Our composites group keeps making carbon drop handlebars that nobody can test in-house, so I want our own pneumatic fatigue rig for them. We'd build two a year: one for us, then one for each partner lab. The test is two stages of 100,000 cycles, first with the two hands in opposite phase, then in phase. It must reach 450 N at each grip, both pushing and pulling, in either stage. Keep the force within 5%, and run at one cycle a second or better, so a stage takes little more than a day. Soft bars move up to 25 mm each way at the grip.

The bars measure 380 to 420 mm between the loaded grips. They are 24 mm thick there, sit about 120 mm ahead of the stem clamp and slope down 40 degrees away from the rider. They go in with an ordinary 120 mm stem for a 28.6 mm steerer. We test with the steerer upright and at a 73 degree head angle. The fixing mustn't mark or notch the carbon. Bars will break with nobody in the room, so the rig has to notice and stop by itself, and there must be an emergency stop that takes all force off the bar.

It stands indoors in a bay 1.8 m wide and 1.4 m deep, under a duct at 1.9 m, and the floor lift takes 120 kg. There's 6 bar shop air and a 230 V backup supply with 60 W to spare. Our workshop does machining, welding, composites, woodwork and 3D printing, and we have regular suppliers for sheet metal, castings, mouldings, grinding, stock sections, circuit boards and catalogue parts.

# The design

**What the bar does to the rig**

The load line lies about 270 mm ahead of the steerer: 118 mm of stem, measured level, 122 mm of bar, and 31 mm because the clamp stands square to a sloping grip. In phase, the steerer sees 2 x 450 N x 0.27 m = 243 Nm of pitch. In opposite phase it sees 450 N x 0.42 m = 189 Nm of roll. Both reverse, so play is the enemy, and a joint held by friction needs a large reserve.

**Two cylinders, hung above the bar**

A motor and crank would impose travel, and the force would fade as a bar softens. One cylinder with a rocker would need relinking between stages. Two cylinders acting directly do both stages by valve timing alone.

They could stand on the floor and push up. But the cylinder measures 765 mm from top pin to rod end, so the bar would sit above that and its 243 Nm would need a tall tower. Hung from above, they leave the bar at 352 mm, and the steerer's pivot is only 102 mm above its beam.

**Keeping the force loop flat**

The rods hang 40 mm behind the frame's front face, in the middle plane of the top rail, front posts and base rail. Apart from its detour through bar, stem and beam, the test force therefore runs round one flat loop. The rear frame steadies it and carries the cabinet and most of the air units.

The frame is slotted 6063 aluminium profile, mostly 80 x 80. A welded frame in 80 x 80 x 4 steel tube would weigh 96 kg for its ten metres of main members, leaving 24 kg for everything else. Thinner tube would be lighter, but nothing on a welded frame could slide. With slots, the cylinder carriages and the beam move sideways to suit the bar's width, and the stem bracket moves fore and aft.

The worst rail load is 900 N in the middle of the base rail: 900 x 1,280 / 4 = 288 Nm. Counting only the slot lips, eight strips of 5.9 x 4.5 mm at 37.75 mm from the centre, that is 38 MPa. Profiles in the force loop have solid lips. The beam also has 2 mm inner walls joining its four cores, so that the reversing roll can't rack the section.

**Bore and stroke**

A 32 mm cylinder with a 12 mm rod pulls 691 mm² x 0.6 MPa = 415 N, which is too little. A 40 mm one with a 16 mm rod would pull 633 N and do. For a stiffer rod I still take a catalogue ISO 15552 unit of 63 mm bore with a 20 mm rod: 1,870 N push and 1,680 N pull at 6 bar. That is ample, and the price is that 450 N needs under 2 bar, low in the regulators' range.

Leaning the steerer back 17 degrees lifts the rod end by 74.5 mm. I let the piston rest 37 mm below mid-stroke when upright, so it rests 37.5 mm above when tilted. With 25 mm of swing it reaches 62.5 mm. The cushion bosses reach their seals 17 mm before the end of stroke, so a 160 mm cylinder would leave half a millimetre for a break switch. A 200 mm stroke puts the cushions at 83 mm and the switches at 72 mm, both clear of the swing.

**Equal push and pull**

At one common pressure, a cylinder that pushes 450 N would pull only about 358 N, because the rod takes area and, with the clamp, its 2.5 kg hangs on the piston. So there are two proportional regulators: one sets push (1.37 bar for 450 N), the other pull (1.69 bar). Each chamber has its own valve. These pressures are too low to shift a valve, so the pilots take full supply pressure through 4 mm tubes.

The valves are 5/3 types that spring to exhaust. When the safety relay drops, all four chambers vent, and so does the supply through a dump valve. Exhaust throttles at the cylinder ports brake the rod when a bar snaps, and the reed switches then end the run.

**Letting the bar move freely**

Each cylinder hangs on a 16 mm spherical bearing that lets it lean 14 degrees across its pin. An M10 rod end joins the rod to the bar clamp. Headed bushes centre both balls in their forks.

The clamp is a split block with a 30 mm seat. PA12 half shells, 3 mm thick with rounded mouths, keep metal edges off the carbon. They are printed, because each bar's bend needs its own pair. The slope puts 450 x sin 40° = 289 N along the grip. Four M5 screws at 3 Nm give about 12 kN (3 / (0.2 x 0.005) each), which holds that even at a friction of 0.1 and with three quarters of it lost to creep in the shells.

**A tilt joint that can't creep**

A hand lever in a curved slot at 100 mm radius would have to hold 2.4 kN by friction, or 8 kN of clamping at 0.15 on two faces. I don't trust that for 200,000 reversals. A 10 mm hardened dowel at 76 mm radius carries the moment instead: 243 / 0.076 = 3.2 kN, or 41 MPa in shear. This allows only the two angles asked for. Two more dowels, 46 mm apart, join the toothless sector plate to the steerer block. Their holes are reamed through both pieces clamped together.

The dummy steerer is turned from quenched and tempered 42CrMo4. At the fillet above its collar, 243 Nm on 28.56 mm gives 106 MPa. If the 24 mm shank below took all of it, that would see 180 MPa; the collar, drawn onto the block by two nuts, relieves it. The two cheeks are fillet welded to the base on both sides, so a reversing moment can't open a single bead at its root.

**Making two a year**

Nothing here earns tooling. Profiles are sawn, and most are drilled in jigs; plates are laser-cut; blocks and clevis mounts are milled from bar; round parts are turned. The cabinet is folded and welded 1.52 mm sheet. Cylinders, valves, regulators, gussets, slot nuts and the electrics are catalogue parts, apart from one controller board of our own.

**Air, wiring and assembly**

Air climbs the left post to a filter regulator, then passes a soft-start and dump valve to a distributor. Cables from each cylinder gather in a junction box on its barrel and enter the cabinet from below, with slack for the swing.

Slot nuts go in before the profiles are closed. The frame comes first, then beam, cylinders, bar and stem bracket, air units, cabinet, emergency stop, and last tubes and cables. To change the tilt, one slackens the two pivot screws, unscrews the lever 13 turns and pushes it in, which draws the dowel. The force table is calibrated against a reference load cell before first use and after each change of seals.

**Check against the brief**

- 450 N push and pull: met by the drives, at 1,870 and 1,680 N. Life of steerer, welds and joints over both stages, bar after bar: not shown, and to be tested. Before that, fatigue at the steerer's fillets and under the stem's clamp has to be worked out with their notch factors, and the preload of the steerer's two nuts set.
- 25 mm each way: met; the nearest switch sits about 35 mm from rest at either angle.
- One cycle a second: to be tested; I estimate that the chambers fill fully up to about 1.4 Hz.
- Force within 5%: to be tested. There is no load cell on the rig. Seal friction comes from a stored table, and the two sides share their regulators, so they can't be trimmed apart. The controller stops when a pressure strays 5%, but in the pull that alone is 0.05 x 475 = 24 N, over the 22.5 N allowed. Before release that limit must be narrowed and the errors of regulators and friction added up; if they don't fit, each rod needs a load cell and each side its own regulators.
- Bars of 380 to 420 mm: met by sliding the carriages, each 20 mm inward for the narrowest. An ordinary stem fits too: its 40 mm clamp has 70 mm of steerer.
- Upright and 73 degrees: met, with dowel holes 17 degrees apart and the bracket slid 42 mm to bring the grips back under the cylinders; no angles between.
- Unmarked carbon: to be tested. The clamp presses with 12 kN on 24 x 26 mm, or 19 MPa, and the 289 N along the grip, 48 mm off the bar's axis, adds about 5 MPa at the clamp's mouths.
- Stop on breakage and emergency stop: provided; to be tested with a sacrificial bar. The stop takes off the air's force, but not the weight of rods and clamps, some 24 N a side, so "all force" is narrowly missed. Springs to carry it would have to last through every run and need a new force table, so the buyer must say before release whether it may stay.
- Guard: missed. The model has none, so nothing stops splinters or keeps hands from the clamps. Before release the rig itself needs an interlocked guard round bar, clamps and rods. Still to be worked out are panels that stop a splinter and yet clear the carriages and the beam wherever they slide, a door for changing bars, and a switch on that door in the safety relay's two channels. The sacrificial bar must show that the guard holds.
- Bay: met, at 1,580 wide, up to 1,239 deep and 1,666 mm high, without the supply leads; that leaves the guard 161 mm of depth.
- 120 kg: not shown yet, even without the guard. I estimate 59 kg of profiles and 50 kg of other parts, so 109 kg; to be weighed before release. The guard may then add 11 kg, or must come off for the lift.
- 60 W: met. Coils, regulators and dump valve take 8 + 8 + 2 = 18 W; board, relay and lamps add a few watts.

design.py (build123d, millimetres) builds the pieces and their assembly, and ends with product, the parts list, where each made piece names the folder of its shop programs. Its other words: bodies: what moves as one, the first standing still; joins: how the copies of a body hold; joints: a tree, each at 0 in the pose drawn; after: joints that move first; holds_by: the pair that keeps a setting, or hand, or load; stops: copies that meet at the end of a range; loops: pins that close a linkage; cables: drawn only; order: each copy with the way it comes from, and how far; show: about six seconds of the product at work; comes_out: pulls right out; flexes: a piece that bends as the hinge; yearly: how many are made in a year; spec: the ratings, loads, sizes and flows of such a product; turn: leaves its place by turning; drives: what moves each axis; tools: tool points with their payload; tolerances: datums, sizes and fits that matter, by piece. Part 1 of 4:

FILE: design.py
"""Two-cylinder pneumatic fatigue rig for bicycle handlebars."""

from collections import defaultdict
from contextlib import contextmanager
from functools import cache
from math import cos, radians, sin, tan

from build123d import *


X, Y, Z = Vector(1, 0, 0), Vector(0, 1, 0), Vector(0, 0, 1)
BOTH = (-1, 1)

# Threads: major diameter, pitch, tap drill
THREADS = {
    "M3": (3, 0.5, 2.5), "M4": (4, 0.7, 3.3), "M5": (5, 0.8, 4.2), "M6": (6, 1, 5), "M8": (8, 1.25, 6.8),
    "M10": (10, 1.5, 8.5), "M12": (12, 1.75, 10.2), "M8x0.75": (8, 0.75, 7.2),
    "M16x1.5": (16, 1.5, 14.5), "M22x1": (22, 1, 21), "G1/8": (9.728, 0.907, 8.8), "G3/8": (16.662, 1.337, 15),
}

# Slotted profile, 40 series: standard slot 8 (20 wide inside, 12.25 deep), M8 core
CELL, POST = 40, 80
SLOT_W, SLOT_LIP, SLOT_ROOM, SLOT_KNEE, SLOT_DEEP, WEB = 8.2, 4.5, 20, 8.5, 12.25, 2
CORE_D, CORE_W, PROFILE_R = 6.8, 13, 3
SOLID_LIPS = ("Base rail", "Front post", "Top rail", "Fixture beam")  # the test load runs through these; the others have hollow lips
TIED_CORES, TIE_ROOT_R = ("Fixture beam",), 0.5  # inner walls join its four cores, so that the reversing roll moment can't rack the section
CONNECTOR_W, CONNECTOR_T = 18, 2.5  # ribbed plate under each screw head that lies in a slot
KEY_HOLE = 7  # lets a hex key through to a slot screw
EDGE_BREAK = 0.2  # cut edges that a hand meets are deburred by hand on pieces too large to tumble
OPEN_ENDS = {"Base rail": (0, 1), "Fixture beam": (1,), "Air rail": (0, 1), "Regulator bar": (0, 1)}  # no cap or other profile covers these
FLUSH_ENDS = ("Top rail", "Cross rail", "Top side rail")  # their rims lie open beside the round corners of the profiles that they butt on
END_CAP_PEG, END_CAP_RIB = (5.8, 10), (CORE_D + 0.08, 1)  # thin ribs crush in the cores and take up the scatter of their pitch; drawn as crushed

# Frame
FRAME_W, FRAME_D, BASE_L, FRONT_POST_L, REAR_POST_L = 1360, 920, 1580, 1200, 1500
FOOT_PLATE_L, FOOT_PLATE_T, FOOT_PLATE_SCREW = 284, 6.35, 131
POST_X, RAIL_X, REAR_Y = (FRAME_W - POST) / 2, (FRAME_W - CELL) / 2, FRAME_D - CELL
SPAN, SIDE_L, CROSS_L = FRAME_W - 2 * POST, FRAME_D - 2 * POST, FRAME_W - 2 * CELL
TOP = POST + FOOT_PLATE_T + FRONT_POST_L
CROSS_Y = 180  # carries the cabinet and the air rail
GUSSET_LEG, GUSSET_TALL, GUSSET_WALL, GUSSET_SIDE, COVER_T, END_CAP_T = 80, 160, 9, 3, 2.5, 4
GUSSET_SCREW, GUSSET_TALL_SCREW = 40, 100
HOSE_D, HOSE_Y, TIE_Z, RAIL_TIE_Y = 10, 22, (290, 1034), 235

# Test axis
TEST_X, SPACING, ROD_Y, ROD_END_Z = 235, 420, CELL, 366

# Stem fixture
BEAM_L, BEAM_FRONT, BEAM_TOP = 600, -310, 2 * POST
CROSS_FOOT_L, CROSS_FOOT_Y = 400, -210
BEAM_FOOT_Y, BEAM_FOOT_W, BEAM_FOOT_H, BEAM_FOOT_L, BEAM_FOOT_T = 250, 40, 155, 65, 6.35
BRACKET_W, BRACKET_T, BRACKET_FRONT, BRACKET_REAR, BRACKET_SCREWS = 94, 9.53, -76, 130, (-55, -20, 116)
CHEEK_T, CHEEK_GAP, CHEEK_R, CHEEK_HEEL, TILT_HIGH = 7.94, 68.2, 18, (108, -42), 92
TILT_Z, TILT_RANGE = BEAM_TOP + BRACKET_T + TILT_HIGH, 17  # the steerer leans back from the bar: head angles of 90 to 73 degrees
SIDE_PLAY, TILT_BORE, TILT_WASHER = 0.1, 14, (10.7, 21, 2.5)  # the pivot screws draw the cheeks onto block and sector
TILT_BUSH = (TILT_BORE - 0.03, 15.5)  # ends 0.5 under the cheek's face
DOWELS, DOWEL_D, DOWEL_L = [(-23, 3), (23, 3)], 10, 20  # carry the pitching moment from block to sector
SECTOR_T, SECTOR_R, SECTOR_FROM, SECTOR_TO, SECTOR_TIP, SECTOR_HEEL = 7.94, 111, -54, -6, (84, 32), -20
CHEEK_WELD, WELD_ROOM = 6, 1.5  # leg of the fillet weld inside each cheek, and the room beside its bead
SECTOR_LOW = CHEEK_WELD + WELD_ROOM - TILT_HIGH  # the sector's lowest corner is cut flat, clear of that bead
LOCK_R, LOCK_ANGLE, LOCK_SLOT = 100, -30, 9
INDEX_R, INDEX_L, INDEX_FIT = 76, 28, 0.03  # a dowel in the clamp pad pins sector to cheek at both ends of the tilt
PAD_T, PAD_X, PAD_TOP, PAD_PLAY = 12.7, (-33, 12), 24, 0.4
LEVER_TURNS, LEVER_OUT, PIVOT_SCREW_OUT = 13, 20, 8  # turns that free the dowel, and that take lever and pivot screws off their threads
BLOCK_HALF, BLOCK_LOW, BLOCK_HIGH = 35, -17, 23
BLOCK_LEFT, CHEEK_OUT, INDEX_RUN = -CHEEK_GAP / 2 + SIDE_PLAY, CHEEK_GAP / 2 + CHEEK_T, LEVER_TURNS * THREADS["M8"][1]
BLOCK_RIGHT = -BLOCK_LEFT - SECTOR_T
STEERER_D, STEERER_L, COLLAR_D, COLLAR_L, SHANK_D = 28.6, 70, 38, 17, 24  # 1 1/8 inch threadless steerer
STEERER_FILLET, SHANK_FILLET = 4, 2  # the reversing moment is greatest at the collar

# Specimen: 420 mm drop bar on a 120 mm stem
BAR_D, BAR_MID_D, BAR_WALL, BAR_BEND, BAR_RAMP, BAR_HOOD_R, BAR_DROP_R, BAR_DROP_TURN, BAR_END = 24, 26, 1.5, 60, 14, 55, 40, 115, 70
GRIP_ANGLE, GRIP_L = 40, 32
STEM_REACH, STEM_W, STEM_D, STEM_BOLT = 118, 40, 36, (13, 17.5)

# Bar clamp and rod end
CLAMP_W, CLAMP_L, CLAMP_GAP, CLAMP_CAP_H, CLAMP_SCREW = 50, 30, 1, 25, (20, 8)
SEAT_D, LINER_MOUTH, LINER_PEG = 30, 2, (5, 3)  # plastic half shells, located by a peg and stuck in with tape, lie between clamp and bar
FORK_PIN, FORK_R, FORK_W, FORK_GAP, FORK_FLOOR = 48, 11, 40, 20.1, 30
BUSH_HEAD_T, BUSH_PROUD, LEAD_IN, PRESS_FIT = 2, 3, 0.5, 0.03  # headed bushes, pressed into each fork from outside, hold its ball
ROD_END_W, BALL_SPACER = 14, (10.1, 14, 18, (FORK_W - FORK_GAP) / 2 + BUSH_PROUD)  # bore, seat, head, length
GRIP_NORMAL = Vector(0, sin(radians(GRIP_ANGLE)), cos(radians(GRIP_ANGLE)))
GRIP_ALONG = GRIP_NORMAL.cross(X)
GRIP = Y * (BAR_BEND + BAR_RAMP) + (GRIP_NORMAL - Z) * BAR_HOOD_R + GRIP_ALONG * (GRIP_L / 2)
BAR = Vector(TEST_X, ROD_Y, ROD_END_Z) - GRIP_NORMAL * FORK_PIN - GRIP
STEERER_Y = BAR.Y - STEM_REACH
EXTENSION_D, EXTENSION_L, EXTENSION_Z, EXTENSION_FLATS = 30, 123, ROD_END_Z + 23, (27, 95, 113)

# Tapped bar that slides in a slot, over the mount plates and under the stem bracket
LOCK_WASHER = (8.4, 13, 1.2)  # with it, an M8 x 22 passes through the bar and stays 1 off the slot's floor
SLOT_BAR, SLOT_BAR_HOLES = (14.287, 6.35, 195), [y - BRACKET_SCREWS[0] + 12 for y in BRACKET_SCREWS]

# Upper mount
MOUNT_T, MOUNT_X, MOUNT_Y, MOUNT_SCREWS = 9.53, (-125, 73), (-40, 56), (-110, 61)
FOOT_HIGH, FOOT_BASE_T, FOOT_BASE_L, FOOT_BASE_W, FOOT_LUG_T, FOOT_EYE_R = 66, 12, 50, 66, 17, 21
FOOT_SCREWS = [(x, y) for x in (7.5, 42.5) for y in (-24, 24)]
EYE_D, EYE_W, EYE_RING_W, PIN_D = 32, 21, 15, 16  # spherical plain bearing ISO 12240-1, series K
EYE_SEAT, EYE_SHOULDER = EYE_D - 0.06, 30  # the ring is pressed against a shoulder
CLEVIS_T, CLEVIS_HIGH, CLEVIS_W, CLEVIS_R, CLEVIS_GAP = 9.5, 32, 66, 16, EYE_W + 2 * BUSH_PROUD + 0.1
PIVOT_SPACER = (PIN_D, 19, 24, (CLEVIS_W - CLEVIS_GAP) / 2 + BUSH_PROUD)  # lets the cylinder lean 14 degrees across its pin
PIN_GRIP = CLEVIS_W + 2 * BUSH_HEAD_T
PIVOT_Z = TOP - POST - MOUNT_T - FOOT_HIGH

# Cylinder: a catalogue unit, 63 x 200; bolt square, spigot, rod thread and ports after ISO 15552
BORE, ROD_D, STROKE, BOLT_SQUARE, SPIGOT_D = 63, 20, 200, 56.5, 45
CAP_W, CAP_FLAT, CAP_L, CAP_BLEND, NOSE_L, TAIL_L = 80, 37, 40, 7, 28, 4
BARREL_FLAT, BARREL_LOBE, BARREL_LEAD_IN = 36.5, 10.5, (2, 20)  # length and angle of the cone that eases the seals in
GROOVE_X, GROOVE_RIB, GROOVE_MOUTH, GROOVE_LIP, GROOVE_W, GROOVE_DEEP = 15, 10, 5, 1.2, 6.5, 6  # T-slots for switches and slot nuts
PLUG_D, PLUG_L, O_RING_ROOT, O_RING_GROOVE = 62.8, 7, 60, (-4.85, -2.15)
DISC_D, DISC_T, CUSHION_SEAL_D, CUSHION_SEAL_L, CHAMBER_D = 46, 3, 38, 6, 31
CUSHION_LIP, ROD_SEAL_GROOVE = (35, 2), (32.2, 2, 4.15)  # keep the seals in against the pressure
FRONT_CHAMBER, REAR_CHAMBER, BUSH_D, BUSH_L, ROD_SEAL_D, ROD_SEAL_L = 29, 32, 25, 26, 30, 10
PISTON_D, PISTON_L, LIP_ROOT, LIP_W, LIP_AT, BAND_W, BAND_T, MAGNET_ROOT, MAGNET_W = 62.4, 34, 53, 7, 10.5, 10, 1.5, 53, 5
BOSS_D, BOSS_L, STUD_D, STUD_L = 28, 22, 12, 94
PORT, NEEDLE, BYPASS_X = (-5, 23), (9, 9), 24
BOLTS = [(a * BOLT_SQUARE / 2, b * BOLT_SQUARE / 2) for a in BOTH for b in BOTH]
BARREL_L = STROKE + PISTON_L + 2 * PLUG_L + DISC_T
MID_Z = PIVOT_Z - CLEVIS_HIGH - CAP_L - BARREL_L / 2
ROD_TIP_Z, ROD_THREAD_L, ROD_FLATS = EXTENSION_Z + EXTENSION_L - 18, 32, (17, 12)
REST = -37  # the piston rests so far from mid-stroke; full tilt raises it by twice as much
ROD_L = MID_Z + REST - PISTON_L / 2 - BOSS_L - ROD_TIP_Z  # ordered longer than standard
SWITCH_AT = 72  # from mid-stroke: overtravel that ends the run, clear of the swing at any tilt
GROOVE_NUT_Z = BARREL_L / 2 - 12

# Valves on the cylinder
CARRIER_W, CARRIER_L, CARRIER_T, CARRIER_LUG = 82, 284, 4.76, (64, 64)
VALVE_X, VALVE_Z, VALVE_W, VALVE_T, VALVE_L, VALVE_SCREW, COIL_L, PILOT_AT, VENT_AT, OUTLET_AT = -10, 76, 38, 22, 56, (7, 11), 32, 20, 17, 7.5
MANIFOLD_X, MANIFOLD, MANIFOLD_GALLERY, MANIFOLD_PORTS, MANIFOLD_SCREW = -52, (20, 35, 64), 27, (-16.5, -5.5, 5.5, 16.5), 20

# Air units on the frame
AIR_Y, AIR_RAIL_X, AIR_RAIL_L, REGULATOR_BAR_X, REGULATOR_BAR_L = CROSS_Y - CELL / 2, -172, 378, -122, 300
AIR_RAIL_SCREWS, REGULATOR_BAR_SCREWS = (70, 308), (70, 220)
AIR_FACE = AIR_Y - CELL / 2
REGULATOR_X, REGULATOR_W, REGULATOR_SCREW, REGULATOR_PORT = (-94, 147), 50, 17, 12
DUMP_X, PRESSURE_SWITCH_X, SMALL_UNIT = -155, 190, (30, 28)
DISTRIBUTOR_X, DISTRIBUTOR, DISTRIBUTOR_PORTS, DISTRIBUTOR_SCREWS = 16, (32, 25, 80), (30, 48, 70), ((-10, 20), (10, 60))
FILTER_X, FILTER_Z, FILTER_W = -325, TOP - 52, 40

# Cabinet
CABINET_X, CABINET_Y, CABINET_W, CABINET_D, SHEET, LIP = 398, 98, 380, 192, 1.52, 30
DOOR_W, DOOR_FACE, DOOR_FLANGE, DOOR_NOTCH, DOOR_CORNER_GAP = 376, -18, 15, 1, 0.2
HINGE_X, HINGE_Y, HINGE_Z, HINGE_T, HINGE_R, HINGE_L, HINGE_FOOT = DOOR_W / 2 - 7, DOOR_FACE + 7, (68, 304), 7.94, 4.5, 14, 8
HINGE_TAB, HINGE_TAB_AT = (4, 1), HINGE_FOOT / 2 - HINGE_L  # locates each post in a slot of the lip for welding, and ends 0.5 short of the strip behind it
HINGE_PLAY, HINGE_PIN_L = 0.5, 16  # one eye lies over its post and one under, so that the door can't be lifted off
RIM_X, RIM_W, RIM_HIGH, GASKET_W, GASKET_T = -4, 334, 10.5, 8, 8  # a rim round the opening squeezes the door's foam seal by a quarter
DOOR_OPEN, DOOR_STOP, DOOR_STOP_Y = 65, (20, 20), CELL / 2  # a rubber stop on the top rail halts the door short of the emergency stop
COLUMNS, LAMP_Z, SELECTOR_Z, KEY_AT, LOCK_AT, COUNTER_AT = (-67, -5, 57), 164, 64, (-118, 114), (-148, 190), (114, 161)
SIGNAL_X, SIGNAL_Z, PANEL_HOLE, COUNTER_CUT = 118, (61, 81, 101, 121), 22.5, (45.2, 22.2)  # IEC 60947-5-1 and IEC 61554 cut-outs
GLAND_Y, GLAND_X = 26, (-146, -118, -90, -60, -30, 60, 90, 130, 15)
FLOOR_SCREWS = [(x, CROSS_Y + y - CABINET_Y) for x in (-175, 175) for y in (-CELL / 2, CELL / 2)]
EARTH_AT, DOOR_EARTH, FRAME_EARTH_X = (100, 120), (145, 45), 385
HINGE_STRIP, WASHER, EARTH_WASHER = (26, 300, 3.04), (8.4, 24, 2), (5.3, 18, 3)
PANEL_W, PANEL_T, PANEL_SCREW, PANEL_OFF = 310, 1.9, 143, 12
DIN_AT, DIN_L, DIN_SCREW = ((-62, 75), (-62, -70)), 150, 66  # top-hat rail EN 60715, 35 x 7.5
BOARD_AT, BOARD, BOARD_T, BOARD_SCREW, BOARD_OFF = (82, 0), (110, 130), 1.6, (50, 60), 8

BOARD_PLUGS = {"supply": (-28, 56), "regulators": (22, 56), "coils": (0, -56), "inputs": (47, 0)}

# Emergency stop
STOP_BOX, STOP_LID, STOP_WALL, STOP_TURN, STOP_AT, STOP_SCREW = (80, 38, 72), 18, 3, 40, (POST_X - 16.5, 3.5), (32, 28)
STOP_PLUG, STOP_PLUG_AT = (9, 4), (30, 52)
POST_CAP_T, STOP_TAB_X, STOP_TAB_H, STOP_TAB_T, STOP_TAB_SCREW = 6.35, (-20, 38), 46, 4.76, 14  # the box is screwed to a tab on the post's steel cap


# ---------------------------------------------------------------- features

def hole(at, along, d, depth, **more):
    """A drilled hole; depth runs to the end of its full diameter."""
    return dict(at=list(Vector(at)), along=list(Vector(along)), d=d, depth=depth, **more)


def tapped(at, along, size, deep, depth=None):
    d, pitch, core = THREADS[size]
    return hole(at, along, core, depth or round(deep + 3 * pitch), tap=d, pitch=pitch, tap_depth=deep)


def drill(holes):
    """Cuts a list of holes in the part that is being built."""
    for h in holes:
        r, depth = h.get("ream", h["d"]) / 2, h["depth"]
        wall = [(r, 0)]
        if "tap" in h:
            wall = [(h["tap"] / 2, 0), (h["tap"] / 2, h["tap_depth"]), (r, h["tap_depth"])]
        if "countersink" in h:
            wall = [(h["countersink"] / 2, 0), (r, h["countersink"] / 2 - r)]
        point = 0 if h.get("flat") else h["d"] / 2 * tan(radians(31))
        plane = Plane(h["at"], z_dir=h["along"])
        corners = [plane.from_local_coords((u, 0, v)) for u, v in dict.fromkeys([(0, 0), *wall, (r, depth), (h["d"] / 2, depth), (0, depth + point)])]
        add(Solid.revolve(Face(Wire.make_polygon(corners)), 360, Axis(h["at"], h["along"])), mode=Mode.SUBTRACT)


def half_section(points):
    """A sketch of (radius, z) corners, to be revolved about Z."""
    with BuildSketch(Plane.XZ) as section:
        Polygon(*points, align=None)
    return section.sketch


def block(x, y, z, mode=Mode.ADD):
    """A box between the limits x, y and z in the part that is being built."""
    with Locations((sum(x) / 2, sum(y) / 2, sum(z) / 2)):
        Box(x[1] - x[0], y[1] - y[0], z[1] - z[0], mode=mode)


def peg(at, along, d, length, mode=Mode.ADD):
    add(Solid.make_cylinder(d / 2, length, Plane(at, z_dir=along)), mode=mode)


def hexagon(af, z=0):
    with BuildSketch(Plane.XY.offset(z)) as section:
        RegularPolygon(af / 2, 6, major_radius=False)
    return section.sketch


def polar(r, angle):
    return r * cos(radians(angle)), r * sin(radians(angle))


def pm(size):
    return -size / 2, size / 2


# ---------------------------------------------------------------- profiles

def cores(nx, ny):
    return [((i - (nx - 1) / 2) * CELL, (j - (ny - 1) / 2) * CELL) for i in range(nx) for j in range(ny)]


@cache
def profile_section(nx, ny, solid_lips, tied_cores=False):
    """Slotted section of nx by ny cells: slots, cores, corner chambers and the middle chamber."""
    mouth, room, knee = SLOT_W / 2, SLOT_ROOM / 2, SLOT_KNEE
    lip = [(room, SLOT_LIP)] if solid_lips else [(mouth + WEB, SLOT_LIP), (mouth + WEB, WEB), (room, WEB)]
    flank = [(mouth + 0.6, 0), (mouth, 0.6), (mouth, SLOT_LIP), *lip, (room, knee), (room + knee - SLOT_DEEP, SLOT_DEEP)]
    slot = flank + [(-u, d) for u, d in reversed(flank)]
    neck, belly, corner = CELL / 2 - room - WEB, (CELL - CORE_W) / 2, CELL / 2 - room - 2 * WEB
    arm = [(neck, WEB), (neck, knee + 0.9), (belly, knee + 0.9 + belly - neck)]
    with BuildSketch() as section:
        RectangleRounded(nx * CELL, ny * CELL, PROFILE_R)
        for turn, cells, deep in ((0, nx, ny), (90, ny, nx), (180, nx, ny), (270, ny, nx)):
            face = -deep * CELL / 2
            with Locations(Rot(0, 0, turn)):
                for u0, _ in cores(cells, 1):
                    Polygon(*[(u0 + u, face + d) for u, d in slot], align=None, mode=Mode.SUBTRACT)
                if cells == 2:
                    side = [(u, face + d) for u, d in arm] + [(belly, 0)]
                    Polygon(*side, *[(-u, v) for u, v in reversed(side)], align=None, mode=Mode.SUBTRACT)
        if tied_cores:
            Rectangle(2 * (belly + WEB), 2 * (belly + WEB))
            Rectangle(2 * belly, 2 * belly, mode=Mode.SUBTRACT)
            fillet(section.vertices().filter_by(lambda v: max(abs(v.X), abs(v.Y)) < CELL / 2), TIE_ROOT_R)
        with Locations(*cores(nx, ny)):
            Circle(CORE_D / 2, mode=Mode.SUBTRACT)
        with GridLocations(nx * CELL - 2 * WEB - corner, ny * CELL - 2 * WEB - corner, 2, 2):
            Rectangle(corner, corner, mode=Mode.SUBTRACT)
    return section.sketch


def end_threads(spots, length, ends=(0, 1), deep=20):
    return [tapped((x, y, end * length), Z * (1 - 2 * end), "M8", deep) for x, y in spots for end in ends]


def key_holes(spots, along, thick):
    return [hole(Vector(at) - along * (thick / 2), along, KEY_HOLE, thick) for at in spots]


PAIR = pm(CELL)
POST_CAP_SCREWS = [(u, u) for u in PAIR]
REGULATOR_BAR_KEYS = [*REGULATOR_BAR_SCREWS, *[AIR_RAIL_X + x - REGULATOR_BAR_X for x in AIR_RAIL_SCREWS]]  # its own screws and the air rail's
BEAM_SCREWS = [(x, ROD_Y + y) for x in PAIR for y in PAIR], [(x, CROSS_FOOT_Y) for x in PAIR]
PROFILES = {  # cells across, cells high, length, holes
    "Base rail": (2, 2, BASE_L, key_holes([(0, y, BASE_L / 2 + s * RAIL_X) for s in BOTH for y in PAIR], X, POST)),
    "Front post": (2, 2, FRONT_POST_L, end_threads(cores(2, 2), 0, (0,)) + end_threads(POST_CAP_SCREWS, FRONT_POST_L, (1,), 16)
                   + key_holes([(CELL / 2, 0, FRONT_POST_L - CELL + z) for z in PAIR], Y, POST)
                   + key_holes([(0, y, FRONT_POST_L - CELL / 2) for y in PAIR], X, POST)),
    "Rear post": (2, 2, REAR_POST_L, key_holes([(CELL / 2, 0, mid + z) for mid in (CELL, TOP - CELL) for z in PAIR], Y, POST)),
    "Top rail": (2, 2, SPAN, end_threads([(x, CELL / 2) for x in PAIR], SPAN)),
    "Cross rail": (2, 2, CROSS_L, end_threads(cores(2, 2), CROSS_L)),
    "Low side rail": (1, 2, SIDE_L, end_threads(cores(1, 2), SIDE_L)),
    "Top side rail": (1, 2, SIDE_L, end_threads(cores(1, 2), SIDE_L) + key_holes([(0, y, CROSS_Y - POST + z) for y in PAIR for z in PAIR], X, CELL)),
    "Rear rail": (1, 1, SPAN, []),
    "Fixture beam": (2, 2, BEAM_L, key_holes([(x, 0, y - BEAM_FRONT) for row in BEAM_SCREWS for x, y in row], Y, POST)),
    "Cross foot": (1, 2, CROSS_FOOT_L, []),
    "Air rail": (1, 2, AIR_RAIL_L, key_holes([(0, 0, z) for z in AIR_RAIL_SCREWS], Y, POST)),
    "Regulator bar": (1, 1, REGULATOR_BAR_L, key_holes([(0, 0, z) for z in REGULATOR_BAR_KEYS], Y, CELL)),
}


def make_profile(name):
    nx, ny, length, holes = PROFILES[name]
    with BuildPart() as part:
        extrude(profile_section(nx, ny, name in SOLID_LIPS, name in TIED_CORES), length, dir=Z)
        ends = part.faces().filter_by(Axis.Z).sort_by(Axis.Z)
        if name in OPEN_ENDS:
            chamfer([edge for end in OPEN_ENDS[name] for edge in ends[end].edges()], EDGE_BREAK)
        if name in FLUSH_ENDS:
            chamfer([edge for end in ends for edge in end.outer_wire().edges()], EDGE_BREAK)
        drill(holes)
    return part.part


def make_base_rail():
    return make_profile("Base rail")


def make_front_post():
    return make_profile("Front post")


def make_rear_post():
    return make_profile("Rear post")


def make_top_rail():
    return make_profile("Top rail")


def make_cross_rail():
    return make_profile("Cross rail")


def make_low_side_rail():
    return make_profile("Low side rail")


def make_top_side_rail():
    return make_profile("Top side rail")


def make_rear_rail():
    return make_profile("Rear rail")


def make_fixture_beam():
    return make_profile("Fixture beam")


def make_cross_foot():
    return make_profile("Cross foot")


def make_air_rail():
    return make_profile("Air rail")


def make_regulator_bar():
    return make_profile("Regulator bar")


# ---------------------------------------------------------------- plates of the frame and the fixture

FOOT_PLATE_HOLES = [(s * x, y) for s in BOTH for x in (CELL + GUSSET_SCREW, FOOT_PLATE_SCREW) for y in PAIR]
FOOT_PLATE_SINKS = [hole((x, y, 0), Z, 9, FOOT_PLATE_T, countersink=18) for x, y in cores(2, 2)]


def make_foot_plate():
    with BuildPart() as part:
        with BuildSketch():
            RectangleRounded(FOOT_PLATE_L, POST, 2)
            with Locations(*FOOT_PLATE_HOLES):
                Circle(4.5, mode=Mode.SUBTRACT)
        extrude(amount=FOOT_PLATE_T)
        drill(FOOT_PLATE_SINKS)
    return part.part


def make_beam_foot():
    t = BEAM_FOOT_T
    with BuildPart() as part:
        with BuildSketch(Plane.XZ) as section:
            Polygon((0, 0), (BEAM_FOOT_L, 0), (BEAM_FOOT_L, t), (t, t), (t, BEAM_FOOT_H), (0, BEAM_FOOT_H), align=None)
            fillet(section.vertices().sort_by_distance((t, t, 0))[0], 1.5 * t)
            fillet(section.vertices().sort_by_distance((0, 0, 0))[0], 2.5 * t)
        extrude(amount=BEAM_FOOT_W / 2, both=True)
        drill([hole((0, 0, BEAM_TOP - CELL + z), X, 9, t) for z in PAIR])
    return part.part


def make_bracket_base():
    with BuildPart() as part:
        with BuildSketch():
            with Locations((0, (BRACKET_FRONT + BRACKET_REAR) / 2)):
                RectangleRounded(BRACKET_W, BRACKET_REAR - BRACKET_FRONT, 2)
            with Locations(*[(x, y) for x in PAIR for y in BRACKET_SCREWS]):
                Circle(4.5, mode=Mode.SUBTRACT)
        extrude(amount=BRACKET_T)
    return part.part


def tangent_outline(left, right, r):
    """A lug: two flanks from the points left and right to a round end of radius r about the origin, as a sketch."""
    touch = []
    for p, way in ((Vector(left), -1), (Vector(right), 1)):
        along = (p.length ** 2 - r * r) ** 0.5
        touch.append(p * (r * r / p.length ** 2) + Z.cross(p) * (way * r * along / p.length ** 2))
    with BuildSketch() as lug:
        Circle(r)
        Polygon(left, right, tuple(touch[1])[:2], tuple(touch[0])[:2], align=None)
    return lug.sketch


def dowel_hole(at, along, depth, fit):
    """Reamed for a dowel, with a lead-in; a negative fit is a press fit."""
    return hole(at, along, DOWEL_D - 0.2, depth, ream=DOWEL_D + fit, countersink=DOWEL_D + 1)


def bush_hole(at, along, depth):
    return hole(at, along, TILT_BORE - 0.5, depth, ream=TILT_BORE, countersink=TILT_BORE + 1)


# In line through both cheeks, after welding
CHEEK_BORE = [bush_hole((0, 0, 0), Z, CHEEK_T + 2), dowel_hole((*polar(INDEX_R, LOCK_ANGLE), 0), Z, CHEEK_T + 2, INDEX_FIT)]


def make_cheek():
    toe = (BRACKET_FRONT + 5, 6 - TILT_HIGH)
    lug = tangent_outline(toe, CHEEK_HEEL, CHEEK_R)
    with BuildPart() as part:
        with BuildSketch():
            add(lug)
            Polygon(toe, (toe[0], -TILT_HIGH), (CHEEK_HEEL[0] + 10, -TILT_HIGH), CHEEK_HEEL, align=None)
            with Locations(polar(LOCK_R, LOCK_ANGLE)):
                Circle(LOCK_SLOT / 2, mode=Mode.SUBTRACT)
        extrude(amount=CHEEK_T)
        drill(CHEEK_BORE)
    return part.part


SECTOR_HOLES = [bush_hole((0, 0, SECTOR_T), -Z, SECTOR_T + 2), *[dowel_hole((*at, 0), Z, SECTOR_T + 2, -PRESS_FIT) for at in DOWELS],
                *[dowel_hole((*polar(INDEX_R, LOCK_ANGLE - tilt), 0), Z, SECTOR_T + 2, INDEX_FIT) for tilt in (0, TILT_RANGE)]]


def make_sector():
    with BuildPart() as part:
        with BuildSketch() as plate:
            with BuildLine():
                Polyline(polar(SECTOR_R, SECTOR_TO), SECTOR_TIP, (BLOCK_HALF, BLOCK_HIGH), (-BLOCK_HALF, BLOCK_HIGH), (-BLOCK_HALF, BLOCK_LOW), (SECTOR_HEEL, BLOCK_LOW), polar(SECTOR_R, SECTOR_FROM))
                CenterArc((0, 0), SECTOR_R, SECTOR_FROM, SECTOR_TO - SECTOR_FROM)
            make_face()
            with Locations((0, SECTOR_LOW)):
                Rectangle(SECTOR_R, SECTOR_R, align=(Align.MIN, Align.MAX), mode=Mode.SUBTRACT)
            fillet(plate.vertices().filter_by(lambda v: v.X > BLOCK_HALF + 1), 2)
            with BuildLine(mode=Mode.PRIVATE) as track:
                CenterArc((0, 0), LOCK_R, LOCK_ANGLE - TILT_RANGE, TILT_RANGE)
            SlotArc(track.edge(), LOCK_SLOT, mode=Mode.SUBTRACT)
        extrude(amount=SECTOR_T, dir=Z)
        drill(SECTOR_HOLES)
    return part.part


def make_tilt_bush():
    with BuildPart() as part:
        peg((0, 0, 0), Z, *TILT_BUSH)
        chamfer(part.edges().group_by(Axis.Z)[-1], LEAD_IN)
        Hole(5.1)
    return part.part


PAD_LOW, INDEX_AT = TILT_HIGH + polar(LOCK_R, LOCK_ANGLE)[1] - PAD_PLAY, polar(INDEX_R - LOCK_R, LOCK_ANGLE)
PAD_HOLES = [tapped((0, 0, PAD_T), -Z, "M8", PAD_T + 3, PAD_T + 5), dowel_hole((*INDEX_AT, PAD_T), -Z, PAD_T + 2, -PRESS_FIT)]


def make_clamp_pad():
    """The clamp lever's nut, which carries the index dowel; its foot meets the bracket's base, so that it can't turn."""
    with BuildPart() as part:
        block(PAD_X, (-PAD_LOW, PAD_TOP), (0, PAD_T))
        fillet(part.edges().filter_by(Axis.Z).group_by(Axis.Y)[-1], 5)
        drill(PAD_HOLES)
    return part.part


SLOT_BAR_THREADS = [tapped((0, SLOT_BAR[1] / 2, z), -Y, "M8", SLOT_BAR[1] + 3, SLOT_BAR[1] + 5) for z in SLOT_BAR_HOLES]


def make_slot_bar():
    with BuildPart() as part:
        block(pm(SLOT_BAR[0]), pm(SLOT_BAR[1]), (0, SLOT_BAR[2]))
        drill(SLOT_BAR_THREADS)
    return part.part


BLOCK_HOLES = ([tapped((x, 0, 0), X * -s, "M10", abs(x) - 8, abs(x) - 3) for x, s in ((BLOCK_LEFT, -1), (BLOCK_RIGHT, 1))]
               + [bush_hole((BLOCK_LEFT, 0, 0), X, SECTOR_T + 0.5)]
               + [dowel_hole((BLOCK_RIGHT, *at), -X, DOWEL_L - SECTOR_T + 0.5, -PRESS_FIT) for at in DOWELS])  # the dowels stop at the end of the reamed length
BLOCK_CHAMFER = SHANK_FILLET + 0.3


def make_steerer_block():
    with BuildPart() as part:
        block((BLOCK_LEFT, BLOCK_RIGHT), pm(2 * BLOCK_HALF), (BLOCK_LOW, BLOCK_HIGH))
        peg((0, 0, BLOCK_LOW), Z, SHANK_D, BLOCK_HIGH - BLOCK_LOW, Mode.SUBTRACT)
        chamfer(part.edges().filter_by(GeomType.CIRCLE).sort_by(Axis.Z)[-1], BLOCK_CHAMFER)
        drill(BLOCK_HOLES)
    return part.part


SHANK_L, SHANK_THREAD = BLOCK_HIGH - BLOCK_LOW + 27, 32


def make_dummy_steerer():
    """From quenched and tempered bar; the stem is clamped where the fillet above the collar runs out."""
    r, shank, top, collar = STEERER_D / 2 - 0.02, SHANK_D / 2 - 0.02, COLLAR_L + STEERER_L, COLLAR_L - STEERER_FILLET
    with BuildPart() as part:
        with BuildSketch(Plane.XZ) as section:
            Polygon((0, -SHANK_L), (SHANK_D / 2 - 1, -SHANK_L), (SHANK_D / 2, 1 - SHANK_L), (SHANK_D / 2, SHANK_THREAD - SHANK_L),
                    (shank, SHANK_THREAD - SHANK_L), (shank, 0), (COLLAR_D / 2, 0), (COLLAR_D / 2, collar - 0.5), (COLLAR_D / 2 - 0.5, collar),
                    (r, collar), (r, top - 1), (r - 1, top), (0, top), align=None)
            for corner, radius in (((r, collar, 0), STEERER_FILLET), ((shank, 0, 0), SHANK_FILLET)):
                fillet(section.vertices().sort_by_distance(corner)[0], radius)
        revolve(axis=Axis.Z)
    return part.part


# ---------------------------------------------------------------- upper mount

MOUNT_THREADS = [tapped((*spot, 0), Z, "M8", MOUNT_T + 3, MOUNT_T + 5) for x, y in FOOT_SCREWS for spot in ((x, y), (-y, x))]


def make_mount_plate():
    with BuildPart() as part:
        with BuildSketch():
            with Locations((sum(MOUNT_X) / 2, sum(MOUNT_Y) / 2)):
                RectangleRounded(MOUNT_X[1] - MOUNT_X[0], MOUNT_Y[1] - MOUNT_Y[0], 2)
            with Locations(*[(x, y) for x in MOUNT_SCREWS for y in PAIR]):
                Circle(4.5, mode=Mode.SUBTRACT)
        extrude(amount=MOUNT_T)
        drill(MOUNT_THREADS)
    return part.part


def foot_lug():
    under = FOOT_HIGH - FOOT_BASE_T
    eye = tangent_outline((FOOT_BASE_L, under), (0, under), FOOT_EYE_R)
    with BuildSketch() as lug:
        add(eye)
        with Locations((0, under)):
            Rectangle(FOOT_BASE_L, FOOT_BASE_T, align=Align.MIN)
        fillet(lug.vertices().sort_by_distance((0, under, 0))[0], 10)
    return lug.sketch


FOOT_HOLES = [hole((x, y, FOOT_HIGH), -Z, 9, FOOT_BASE_T) for x, y in FOOT_SCREWS]


def make_clevis_foot():
    lug = Plane.XZ * foot_lug()
    with BuildPart() as part:
        block((0, FOOT_BASE_L), pm(FOOT_BASE_W), (FOOT_HIGH - FOOT_BASE_T, FOOT_HIGH))
        extrude(lug, FOOT_LUG_T / 2, both=True)
        peg((0, -FOOT_LUG_T / 2, 0), Y, EYE_SHOULDER, FOOT_LUG_T, Mode.SUBTRACT)
        drill([*FOOT_HOLES, hole((0, -FOOT_LUG_T / 2, 0), Y, EYE_SEAT, (FOOT_LUG_T + EYE_RING_W) / 2, flat=True, countersink=EYE_SEAT + 2 * LEAD_IN)])
    return part.part


def bush_seat(at, along, bush):
    _, seat, _, length = bush
    return hole(at, along, seat, length, flat=True, countersink=seat + 2 * LEAD_IN)


def headed_bush(bore, seat, head, length):
    """Its head lies under z = 0; every edge that leads a pin, a ball or the bush itself in is chamfered."""
    a, b, c = bore / 2, (seat + PRESS_FIT) / 2, LEAD_IN
    with BuildPart() as part:
        revolve(half_section([(a + c, -BUSH_HEAD_T), (head / 2, -BUSH_HEAD_T), (head / 2, 0), (b, 0), (b, length - c), (b - c, length),
                              (a, length), (a, c - BUSH_HEAD_T)]), Axis.Z)
    return part.part


CLEVIS_RECESS = TAIL_L + 0.5


def make_clevis_flange():
    with BuildPart() as part:
        with BuildSketch():
            RectangleRounded(CAP_W, CAP_W, (CAP_W - BOLT_SQUARE) / 2)
            with Locations(*BOLTS):
                Circle(4.5, mode=Mode.SUBTRACT)
        extrude(amount=CLEVIS_T)
        block(pm(2 * CLEVIS_R), pm(CLEVIS_W), (CLEVIS_T, CLEVIS_HIGH))
        peg((0, -CLEVIS_W / 2, CLEVIS_HIGH), Y, 2 * CLEVIS_R, CLEVIS_W)
        block(pm(CAP_W), pm(CLEVIS_GAP), (CLEVIS_T, CAP_W), Mode.SUBTRACT)
        drill([bush_seat((0, s * CLEVIS_W / 2, CLEVIS_HIGH), Y * -s, PIVOT_SPACER) for s in BOTH])
        peg((0, 0, 0), Z, SPIGOT_D, CLEVIS_RECESS, Mode.SUBTRACT)
    return part.part


def make_pivot_spacer():
    return headed_bush(*PIVOT_SPACER)


PIN_GROOVE, PIN_L, PIN_HEAD = (PIN_GRIP + 0.2, PIN_GRIP + 1.55), PIN_GRIP + 6, (22, 4)  # groove for a DIN 6799 clip, size 12


def make_pivot_pin():
    r, (a, b), (head, high) = PIN_D / 2 - 0.02, PIN_GROOVE, PIN_HEAD
    with BuildPart() as part:
        revolve(half_section([(0, -high), (head / 2 - 1, -high), (head / 2, 1 - high), (head / 2, 0), (r, 0), (r, a), (6, a), (6, b), (r, b),
                              (r, PIN_L - 1), (r - 1, PIN_L), (0, PIN_L)]), Axis.Z)
    return part.part


# ---------------------------------------------------------------- cylinder

def lobed_square(flat, lobe, blend):
    with BuildSketch() as section:
        Rectangle(2 * flat, BOLT_SQUARE)
        Rectangle(BOLT_SQUARE, 2 * flat)
        with Locations(*BOLTS):
            Circle(lobe)
        fillet(section.vertices().filter_by(lambda v: abs(max(abs(v.X), abs(v.Y)) - flat) < 0.01), blend)
    return section.sketch


def cap_outline():
    """Notches let switches and nuts into the barrel's T-slots."""
    outline = lobed_square(CAP_FLAT, (CAP_W - BOLT_SQUARE) / 2, CAP_BLEND)
    with BuildSketch() as section:
        add(outline)
        with GridLocations(2 * GROOVE_X, CAP_W, 2, 2):
            Rectangle(GROOVE_W, 2 * GROOVE_DEEP, mode=Mode.SUBTRACT)
    return section.sketch


def barrel_section():
    outline = lobed_square(BARREL_FLAT, BARREL_LOBE, 2)
    with BuildSketch() as section:
        add(outline)
        with GridLocations(2 * GROOVE_X, 0, 2, 1):
            Rectangle(GROOVE_RIB, CAP_W)
        Circle(BORE / 2, mode=Mode.SUBTRACT)
        with Locations(*BOLTS):
            Circle(CORE_D / 2, mode=Mode.SUBTRACT)
        with GridLocations(2 * GROOVE_X, CAP_W, 2, 2):
            Rectangle(GROOVE_MOUTH, 2 * GROOVE_DEEP, mode=Mode.SUBTRACT)
        with GridLocations(2 * GROOVE_X, CAP_W - GROOVE_DEEP - GROOVE_LIP, 2, 2):
            Rectangle(GROOVE_W, GROOVE_DEEP - GROOVE_LIP, mode=Mode.SUBTRACT)
    return section.sketch


BARREL_TAP = 24


def make_barrel():
    section, r, (deep, angle) = barrel_section(), BORE / 2, BARREL_LEAD_IN
    with BuildPart() as part:
        extrude(section, BARREL_L, dir=Z)
        for end, way in ((0, 1), (BARREL_L, -1)):
            revolve(half_section([(0, end), (r + deep * tan(radians(angle)), end), (r, end + way * deep), (0, end + way * deep)]), Axis.Z, mode=Mode.SUBTRACT)
        drill(end_threads(BOLTS, BARREL_L, deep=BARREL_TAP))
    return part.part


NEEDLE_THREAD, NEEDLE_SEAT, NEEDLE_SINK, PORT_THREAD = 11.5, 16, (7, 5), 10
CAP_HOLES = [
    tapped((CAP_FLAT, *PORT), -X, "G3/8", PORT_THREAD, 13), hole((CAP_FLAT, *PORT), -X, 8, 25),
    tapped((CAP_FLAT, *NEEDLE), -X, "M6", NEEDLE_THREAD, NEEDLE_SEAT), hole((CAP_FLAT, *NEEDLE), -X, *NEEDLE_SINK, countersink=8),
    hole((CAP_FLAT, *NEEDLE), -X, 2.5, 26), hole((BYPASS_X, NEEDLE[0], -PLUG_L), Z, 2.5, PLUG_L + NEEDLE[1]),
]
DISC_FLOOR = -PLUG_L + DISC_T / 2
SEAL_TOP = DISC_FLOOR + CUSHION_LIP[1]
SEAL_FLOOR = SEAL_TOP + CUSHION_SEAL_L
NOSE_END = CAP_L + NOSE_L
BUSH_END = NOSE_END - ROD_SEAL_L
CAP_SINK, CAP_BOLT_L, CAP_BOLT_TAP = (14, 23), 38, 18


def cap_blank(tail, chamber):
    """What both caps share: the lobed body, the plug with its O-ring groove, the cushion seats and the air ways."""
    r, (a, b), s, outline = PLUG_D / 2, O_RING_GROOVE, SPIGOT_D / 2 - 0.05, cap_outline()
    with BuildPart() as part:
        extrude(outline, CAP_L, dir=Z)
        revolve(half_section([(0, -PLUG_L), (r - 0.6, -PLUG_L), (r, 0.6 - PLUG_L), (r, a), (O_RING_ROOT / 2, a), (O_RING_ROOT / 2, b), (r, b), (r, 0),
                              (s, 0), (s, CAP_L + tail - 1), (s - 1, CAP_L + tail), (0, CAP_L + tail)]), Axis.Z)
        for d, floor in ((DISC_D, DISC_FLOOR), (CUSHION_LIP[0], SEAL_FLOOR), (CHAMBER_D, chamber)):
            peg((0, 0, -PLUG_L), Z, d, floor + PLUG_L, Mode.SUBTRACT)
        peg((0, 0, SEAL_TOP), Z, CUSHION_SEAL_D, CUSHION_SEAL_L, Mode.SUBTRACT)
        drill([hole((x, y, 0), Z, 9, CAP_L) for x, y in BOLTS] + CAP_HOLES)
        for x, y in BOLTS:
            peg((x, y, CAP_L), -Z, *CAP_SINK, Mode.SUBTRACT)
    return part.part


def make_cap_bolt():
    """Holds a cap on the barrel; its head is tapped for the cylinder's mountings."""
    high = CAP_SINK[1] - 0.5
    with BuildPart() as part:
        peg((0, 0, 0), -Z, 8, CAP_BOLT_L)
        peg((0, 0, 0), Z, CAP_SINK[0] - 0.5, high)
        peg((0, 0, high), -Z, 8, CAP_BOLT_TAP, Mode.SUBTRACT)
        extrude(hexagon(8.5, high), -3, mode=Mode.SUBTRACT)
    return part.part


def make_rear_cap():
    blank = cap_blank(TAIL_L, REAR_CHAMBER)
    with BuildPart() as part:
        add(blank)
    return part.part


def make_front_cap():
    blank = cap_blank(NOSE_L, FRONT_CHAMBER)
    with BuildPart() as part:
        add(blank)
        for d, floor in ((ROD_SEAL_D, BUSH_END), (BUSH_D, BUSH_END - BUSH_L), (ROD_D + 1, 0)):
            peg((0, 0, floor), Z, d, NOSE_END - floor, Mode.SUBTRACT)
        d, near, far = ROD_SEAL_GROOVE
        peg((0, 0, NOSE_END - far), Z, d, far - near, Mode.SUBTRACT)
        drill([hole((0, 0, NOSE_END), -Z, ROD_SEAL_D, near, flat=True, countersink=ROD_SEAL_D + 2)])
    return part.part


BUSH_FIT, BUSH_PLAY = 0.07, 0.1


def make_rod_bush():
    inner, outer = (ROD_D + BUSH_PLAY) / 2, (BUSH_D + BUSH_FIT) / 2
    with BuildPart() as part:
        revolve(half_section([(inner + 0.5, 0), (outer - 0.5, 0), (outer, 0.5), (outer, BUSH_L), (inner, BUSH_L), (inner, 0.5)]), Axis.Z)
    return part.part


NEEDLE_HEAD, NEEDLE_GROOVE, NEEDLE_SCREW, NEEDLE_SLOT = (6.9, 4), (5.5, -2, -3.3), (-5.5, -10), (1, 1.2)
NEEDLE_SHAPE = [(0.75, -17.5), (1.75, -14.5), (1.75, -10.6), (2.4, -10.6), (3, NEEDLE_SCREW[1]), (3, -NEEDLE_HEAD[1]), (NEEDLE_HEAD[0] / 2, -NEEDLE_HEAD[1])]


def make_cushion_needle():
    r, (root, high, low) = NEEDLE_HEAD[0] / 2, NEEDLE_GROOVE
    with BuildPart() as part:
        revolve(half_section([(0, NEEDLE_SHAPE[0][1]), *NEEDLE_SHAPE, (r, low), (root / 2, low), (root / 2, high), (r, high), (r, 0), (0, 0)]), Axis.Z)
        block(pm(8), pm(NEEDLE_SLOT[0]), (-NEEDLE_SLOT[1], 0), Mode.SUBTRACT)
    return part.part


PISTON_GROOVES = [(LIP_ROOT, -LIP_AT, LIP_W), (BORE - 2 * BAND_T, 0, BAND_W), (MAGNET_ROOT, 0, MAGNET_W), (LIP_ROOT, LIP_AT, LIP_W)]
PISTON_SEAT = (15, 2.7)  # squeezes an O-ring 12 x 2 on the rod by a quarter


def make_piston():
    with BuildPart() as part:
        Cylinder(PISTON_D / 2, PISTON_L)
        chamfer(part.edges().filter_by(GeomType.CIRCLE), 0.5)
        for root, z, w in PISTON_GROOVES:
            revolve(half_section([(root / 2, z - w / 2), (BORE, z - w / 2), (BORE, z + w / 2), (root / 2, z + w / 2)]), Axis.Z, mode=Mode.SUBTRACT)
        Hole(STUD_D / 2)
        peg((0, 0, PISTON_L / 2), -Z, *PISTON_SEAT, Mode.SUBTRACT)
    return part.part


BOSS_NOSE = (1.5, 5)


def make_cushion_boss():
    r = BOSS_D / 2
    with BuildPart() as part:
        revolve(half_section([(STUD_D / 2, 0), (r, 0), (r, BOSS_L - BOSS_NOSE[1]), (r - BOSS_NOSE[0], BOSS_L), (STUD_D / 2, BOSS_L)]), Axis.Z)
    return part.part


STUD_THREAD = 20


def make_piston_rod():
    r, stud, end = ROD_D / 2, STUD_D / 2, ROD_L + STUD_L
    with BuildPart() as part:
        revolve(half_section([(0, 0), (7, 0), (8, 1), (8, ROD_THREAD_L), (r - 1, ROD_THREAD_L), (r, ROD_THREAD_L + 2), (r, ROD_L), (stud - 0.02, ROD_L),
                              (stud - 0.02, end - STUD_THREAD), (stud, end - STUD_THREAD), (stud, end - 1), (stud - 1, end), (0, end)]), Axis.Z)
        for y in ((-r, -ROD_FLATS[0] / 2), (ROD_FLATS[0] / 2, r)):
            block(pm(ROD_D), y, (ROD_THREAD_L, ROD_THREAD_L + ROD_FLATS[1]), Mode.SUBTRACT)
    return part.part


EXTENSION_HOLES = [tapped((0, 0, 0), Z, "M10", 30), tapped((0, 0, EXTENSION_L), -Z, "M16x1.5", 24)]


def make_rod_extension():
    af, low, high = EXTENSION_FLATS
    with BuildPart() as part:
        peg((0, 0, 0), Z, EXTENSION_D, EXTENSION_L)
        chamfer(part.edges().filter_by(GeomType.CIRCLE), 1)
        for x in ((-EXTENSION_D, -af / 2), (af / 2, EXTENSION_D)):
            block(x, pm(EXTENSION_D), (low, high), Mode.SUBTRACT)
        drill(EXTENSION_HOLES)
    return part.part


# ---------------------------------------------------------------- bar clamp

CLAMP_SCREWS = [(a * CLAMP_SCREW[0], b * CLAMP_SCREW[1]) for a in BOTH for b in BOTH]


def peg_hole(way):
    return hole(way * (SEAT_D / 2 - 1), way, LINER_PEG[0], LINER_PEG[1] + 2)


FORK_HOLES = [tapped((x, y, CLAMP_GAP / 2), Z, "M5", 14) for x, y in CLAMP_SCREWS] + [peg_hole(Z)]
CLAMP_CAP_HOLES = [hole((x, y, -CLAMP_GAP / 2), -Z, 5.5, CLAMP_CAP_H) for x, y in CLAMP_SCREWS] + [peg_hole(-Z)]


def fork_ear():
    return tangent_outline((-CLAMP_L / 2, FORK_FLOOR - FORK_PIN), (CLAMP_L / 2, FORK_FLOOR - FORK_PIN), FORK_R)


def make_clamp_fork():
    ear = Plane((0, 0, FORK_PIN), Y, X) * fork_ear()
    with BuildPart() as part:
        block(pm(CLAMP_W), pm(CLAMP_L), (CLAMP_GAP / 2, FORK_FLOOR))
        extrude(ear, FORK_W / 2, both=True)
        block(pm(FORK_GAP), pm(CLAMP_L), (FORK_FLOOR, 2 * FORK_PIN), Mode.SUBTRACT)
        peg((0, -CLAMP_L / 2, 0), Y, SEAT_D, CLAMP_L, Mode.SUBTRACT)
        drill(FORK_HOLES + [bush_seat((s * FORK_W / 2, 0, FORK_PIN), X * -s, BALL_SPACER) for s in BOTH])
    return part.part


def make_ball_spacer():
    """Keeps the fork's ears off the rod end, so that it tilts 13 degrees."""
    return headed_bush(*BALL_SPACER)


def make_clamp_liner():
    """Printed anew to the bend of each bar, with rounded mouths, so that no edge bears on the carbon; this bar is straight in its clamps."""
    with BuildPart() as part:
        with BuildSketch() as wall:
            with Locations((BAR_D / 2, 0)):
                Rectangle((SEAT_D - BAR_D) / 2, CLAMP_L, align=(Align.MIN, Align.CENTER))
            fillet(wall.vertices().group_by(Axis.X)[0], LINER_MOUTH)
        revolve(axis=Axis.Y)
        split(bisect_by=Plane.XY.offset(CLAMP_GAP / 2), keep=Keep.TOP)
        peg((0, 0, SEAT_D / 2 - 1), Z, LINER_PEG[0] - 0.4, LINER_PEG[1] + 1)
        chamfer(part.edges().group_by(Axis.Z)[-1], LEAD_IN)
    return part.part


def clamp_cap_section():
    with BuildSketch() as section:
        with Locations((0, -CLAMP_CAP_H)):
            Rectangle(CLAMP_W, CLAMP_CAP_H - CLAMP_GAP / 2, align=(Align.CENTER, Align.MIN))
        Circle(SEAT_D / 2, mode=Mode.SUBTRACT)
    return section.sketch


def make_clamp_cap():
    section = Plane.XZ * clamp_cap_section()
    with BuildPart() as part:
        extrude(section, CLAMP_L / 2, both=True)
        drill(CLAMP_CAP_HOLES)
    return part.part


# ---------------------------------------------------------------- air blocks

CARRIER_SCREWS = [(a * GROOVE_X, b * GROOVE_NUT_Z) for a in BOTH for b in BOTH]

VALVE_SCREWS = [(s * VALVE_SCREW[0], s * VALVE_SCREW[1]) for s in BOTH]
CARRIER_HOLES = ([hole((x, y, CARRIER_T), -Z, 4.5, CARRIER_T, countersink=9) for x, y in CARRIER_SCREWS]
                 + [tapped((VALVE_X + x, s * VALVE_Z + y, CARRIER_T), -Z, "M4", CARRIER_T + 2, CARRIER_T + 4) for s in BOTH for x, y in VALVE_SCREWS]
                 + [hole((MANIFOLD_X, s * MANIFOLD_SCREW, CARRIER_T), -Z, 4.5, CARRIER_T) for s in BOTH])


def carrier_outline():
    with BuildSketch() as plate:
        Rectangle(CARRIER_W, CARRIER_L)
        Rectangle(*CARRIER_LUG, align=(Align.MAX, Align.CENTER))
        fillet(plate.vertices(), 3)
    return plate.sketch


def make_valve_carrier():
    outline = carrier_outline()
    with BuildPart() as part:
        extrude(outline, CARRIER_T, dir=Z)
        drill(CARRIER_HOLES)
    return part.part


MANIFOLD_HOLES = ([tapped((0, s * MANIFOLD[2] / 2, MANIFOLD_GALLERY), Y * -s, "G1/8", 7, 9) for s in BOTH]
                  + [hole((0, -MANIFOLD[2] / 2, MANIFOLD_GALLERY), Y, 6.5, MANIFOLD[2])]
                  + [tapped((MANIFOLD[0] / 2, y, MANIFOLD_GALLERY), -X, "M5", 9, 10) for y in MANIFOLD_PORTS]
                  + [tapped((0, s * MANIFOLD_SCREW, 0), Z, "M4", 10) for s in BOTH])


def make_pilot_manifold():
    with BuildPart() as part:
        block(pm(MANIFOLD[0]), pm(MANIFOLD[2]), (0, MANIFOLD[1]))
        drill(MANIFOLD_HOLES)
    return part.part


DISTRIBUTOR_HOLES = ([tapped((0, 0, DISTRIBUTOR[1] / 2), Y, "G1/8", 8, DISTRIBUTOR_PORTS[-1])]
                     + [tapped((s * DISTRIBUTOR[0] / 2, y, DISTRIBUTOR[1] / 2), X * -s, "G1/8", 8, DISTRIBUTOR[0] / 2) for s in BOTH for y in DISTRIBUTOR_PORTS]
                     + [hole((x, y, DISTRIBUTOR[1]), -Z, 5.5, DISTRIBUTOR[1]) for x, y in DISTRIBUTOR_SCREWS])


def make_distributor():
    with BuildPart() as part:
        block(pm(DISTRIBUTOR[0]), (0, DISTRIBUTOR[2]), (0, DISTRIBUTOR[1]))
        drill(DISTRIBUTOR_HOLES)
    return part.part


# ---------------------------------------------------------------- cabinet

def folded(outside, inside):
    """The section of a bent strip from the corners of its two faces; every bend has an inner radius of one thickness."""
    with BuildSketch() as section:
        with BuildLine():
            FilletPolyline(*outside, radius=2 * SHEET)
            FilletPolyline(*inside, radius=SHEET)
            Line(outside[0], inside[0])
            Line(outside[-1], inside[-1])
        make_face()
    return section.sketch


PANEL_SCREWS = [(a * PANEL_SCREW, b * PANEL_SCREW) for a in BOTH for b in BOTH]
HINGE_SLOT, HINGE_SLOTS = (HINGE_TAB[0] + 0.3, HINGE_T + 0.3), [(HINGE_X + HINGE_TAB_AT, z + HINGE_T / 2) for z in HINGE_Z]


def make_cabinet_shell():
    def face(t):
        w, d = CABINET_W / 2 - t, CABINET_D - t
        return [(LIP - CABINET_W / 2, t), (-w, t), (-w, d), (w, d), (w, t), (CABINET_W / 2 - LIP, t)]
    section = folded(face(0), face(SHEET))
    with BuildPart() as part:
        extrude(section, CABINET_W, dir=Z)
        ends, inset = part.faces().filter_by(Axis.Z).edges(), SHEET - EDGE_BREAK
        seams = ends.filter_by_position(Axis.X, *pm(CABINET_W - 2 * inset)).filter_by_position(Axis.Y, inset, CABINET_D - inset)  # stay square for the welds
        lips = part.faces().filter_by(Axis.X).sort_by(SortBy.AREA)[:2].edges().filter_by(Axis.Z)
        chamfer(ends - seams + lips, EDGE_BREAK)
        drill([hole((x, CABINET_D, CABINET_W / 2 + z), -Y, 7.1, SHEET) for x, z in PANEL_SCREWS])
        with Locations(*[(x, 0, z) for x, z in HINGE_SLOTS]):
            Box(HINGE_SLOT[0], 4 * SHEET, HINGE_SLOT[1], mode=Mode.SUBTRACT)
    return part.part


END_HALF, END_LIP_HALF, END_CORNER = CABINET_W / 2 - SHEET, CABINET_W / 2 - LIP, 1
FLOOR_HOLES = [(x, GLAND_Y, 12.2) for x in GLAND_X] + [(x, y, 9) for x, y in FLOOR_SCREWS] + [(*EARTH_AT, 5)]


def end_panel_outline():
    """Fills the shell into its corners; a relief lies at each end of the lip's bend."""
    front, back, relief = SHEET, CABINET_D - SHEET, END_LIP_HALF + SHEET
    side = [(relief, 2 * SHEET), (relief, front), (END_HALF - END_CORNER, front), (END_HALF, front + END_CORNER), (END_HALF, back - END_CORNER), (END_HALF - END_CORNER, back)]
    return side + [(-x, y) for x, y in reversed(side)]


def end_panel(holes):
    lip = Plane.YZ * folded([(0, LIP), (0, 0), (3 * SHEET, 0)], [(SHEET, LIP), (SHEET, SHEET), (3 * SHEET, SHEET)])
    with BuildPart() as part:
        with BuildSketch():
            Polygon(*end_panel_outline(), align=None)
        extrude(amount=SHEET, dir=Z)
        extrude(lip, END_LIP_HALF, both=True)
        drill([hole((x, y, 0), Z, d, SHEET) for x, y, d in holes])
    return part.part


def make_cabinet_floor():
    return end_panel(FLOOR_HOLES)


def make_cabinet_roof():
    return end_panel([])


DOOR_HOLES = ([(x, z, PANEL_HOLE) for x in COLUMNS for z in (LAMP_Z, SELECTOR_Z)] + [(*KEY_AT, PANEL_HOLE), (*LOCK_AT, PANEL_HOLE)]
              + [(SIGNAL_X, z, 8.2) for z in SIGNAL_Z])
DOOR_FLAT = DOOR_W / 2 - 2 * SHEET
DOOR_SIDE_HALF = DOOR_W / 2 - SHEET - DOOR_CORNER_GAP  # the upper and lower flanges lap the side ones
DOOR_PIN_HOLES = [hole((HINGE_X, s * DOOR_W / 2, HINGE_Y - DOOR_FACE), Y * -s, 4.5, SHEET + 1) for s in BOTH]  # the hinge pins are driven through these


def make_door():
    """Lies face down on z = 0, its middle at the origin."""
    def face(t):
        return [(t - DOOR_W / 2, DOOR_FLANGE), (t - DOOR_W / 2, t), (DOOR_W / 2 - t, t), (DOOR_W / 2 - t, DOOR_FLANGE)]
    section = folded(face(0), face(SHEET))
    sections = [plane * section for plane in (Plane.XZ, Plane.YZ)]
    with BuildPart() as part:
        for across in sections:
            extrude(across, DOOR_FLAT - DOOR_NOTCH, both=True)
        for s in BOTH:
            flange, high = sorted((s * DOOR_W / 2, s * (DOOR_W / 2 - SHEET))), (2 * SHEET, DOOR_FLANGE)
            block(flange, pm(2 * DOOR_SIDE_HALF), high)
            block(pm(DOOR_W), flange, high)
        corners = part.edges().filter_by(Axis.Z).group_by(Axis.X)
        chamfer(part.edges().group_by(Axis.Z)[-1] + corners[0] + corners[-1], EDGE_BREAK)
        drill([hole((x, CABINET_W / 2 - z, 0), Z, d, SHEET) for x, z, d in DOOR_HOLES] + DOOR_PIN_HOLES)
        with Locations((COUNTER_AT[0], CABINET_W / 2 - COUNTER_AT[1], 0)):
            Box(*COUNTER_CUT, 4 * SHEET, mode=Mode.SUBTRACT)
    return part.part


def make_cabinet_rim():
    """One half of the rim, on edge; it opens toward -x."""
    def face(t):
        return [(0, t - RIM_W / 2), (RIM_W / 2 - t, t - RIM_W / 2), (RIM_W / 2 - t, RIM_W / 2 - t), (0, RIM_W / 2 - t)]
    section = folded(face(0), face(SHEET))
    with BuildPart() as part:
        extrude(section, RIM_HIGH, dir=Z)
    return part.part


def make_door_seal():
    middle = RIM_W - SHEET
    with BuildPart() as part:
        with BuildSketch():
            RectangleRounded(middle + GASKET_W, middle + GASKET_W, GASKET_W / 2 + SHEET)
            Rectangle(middle - GASKET_W, middle - GASKET_W, mode=Mode.SUBTRACT)
        extrude(amount=GASKET_T)
    return part.part
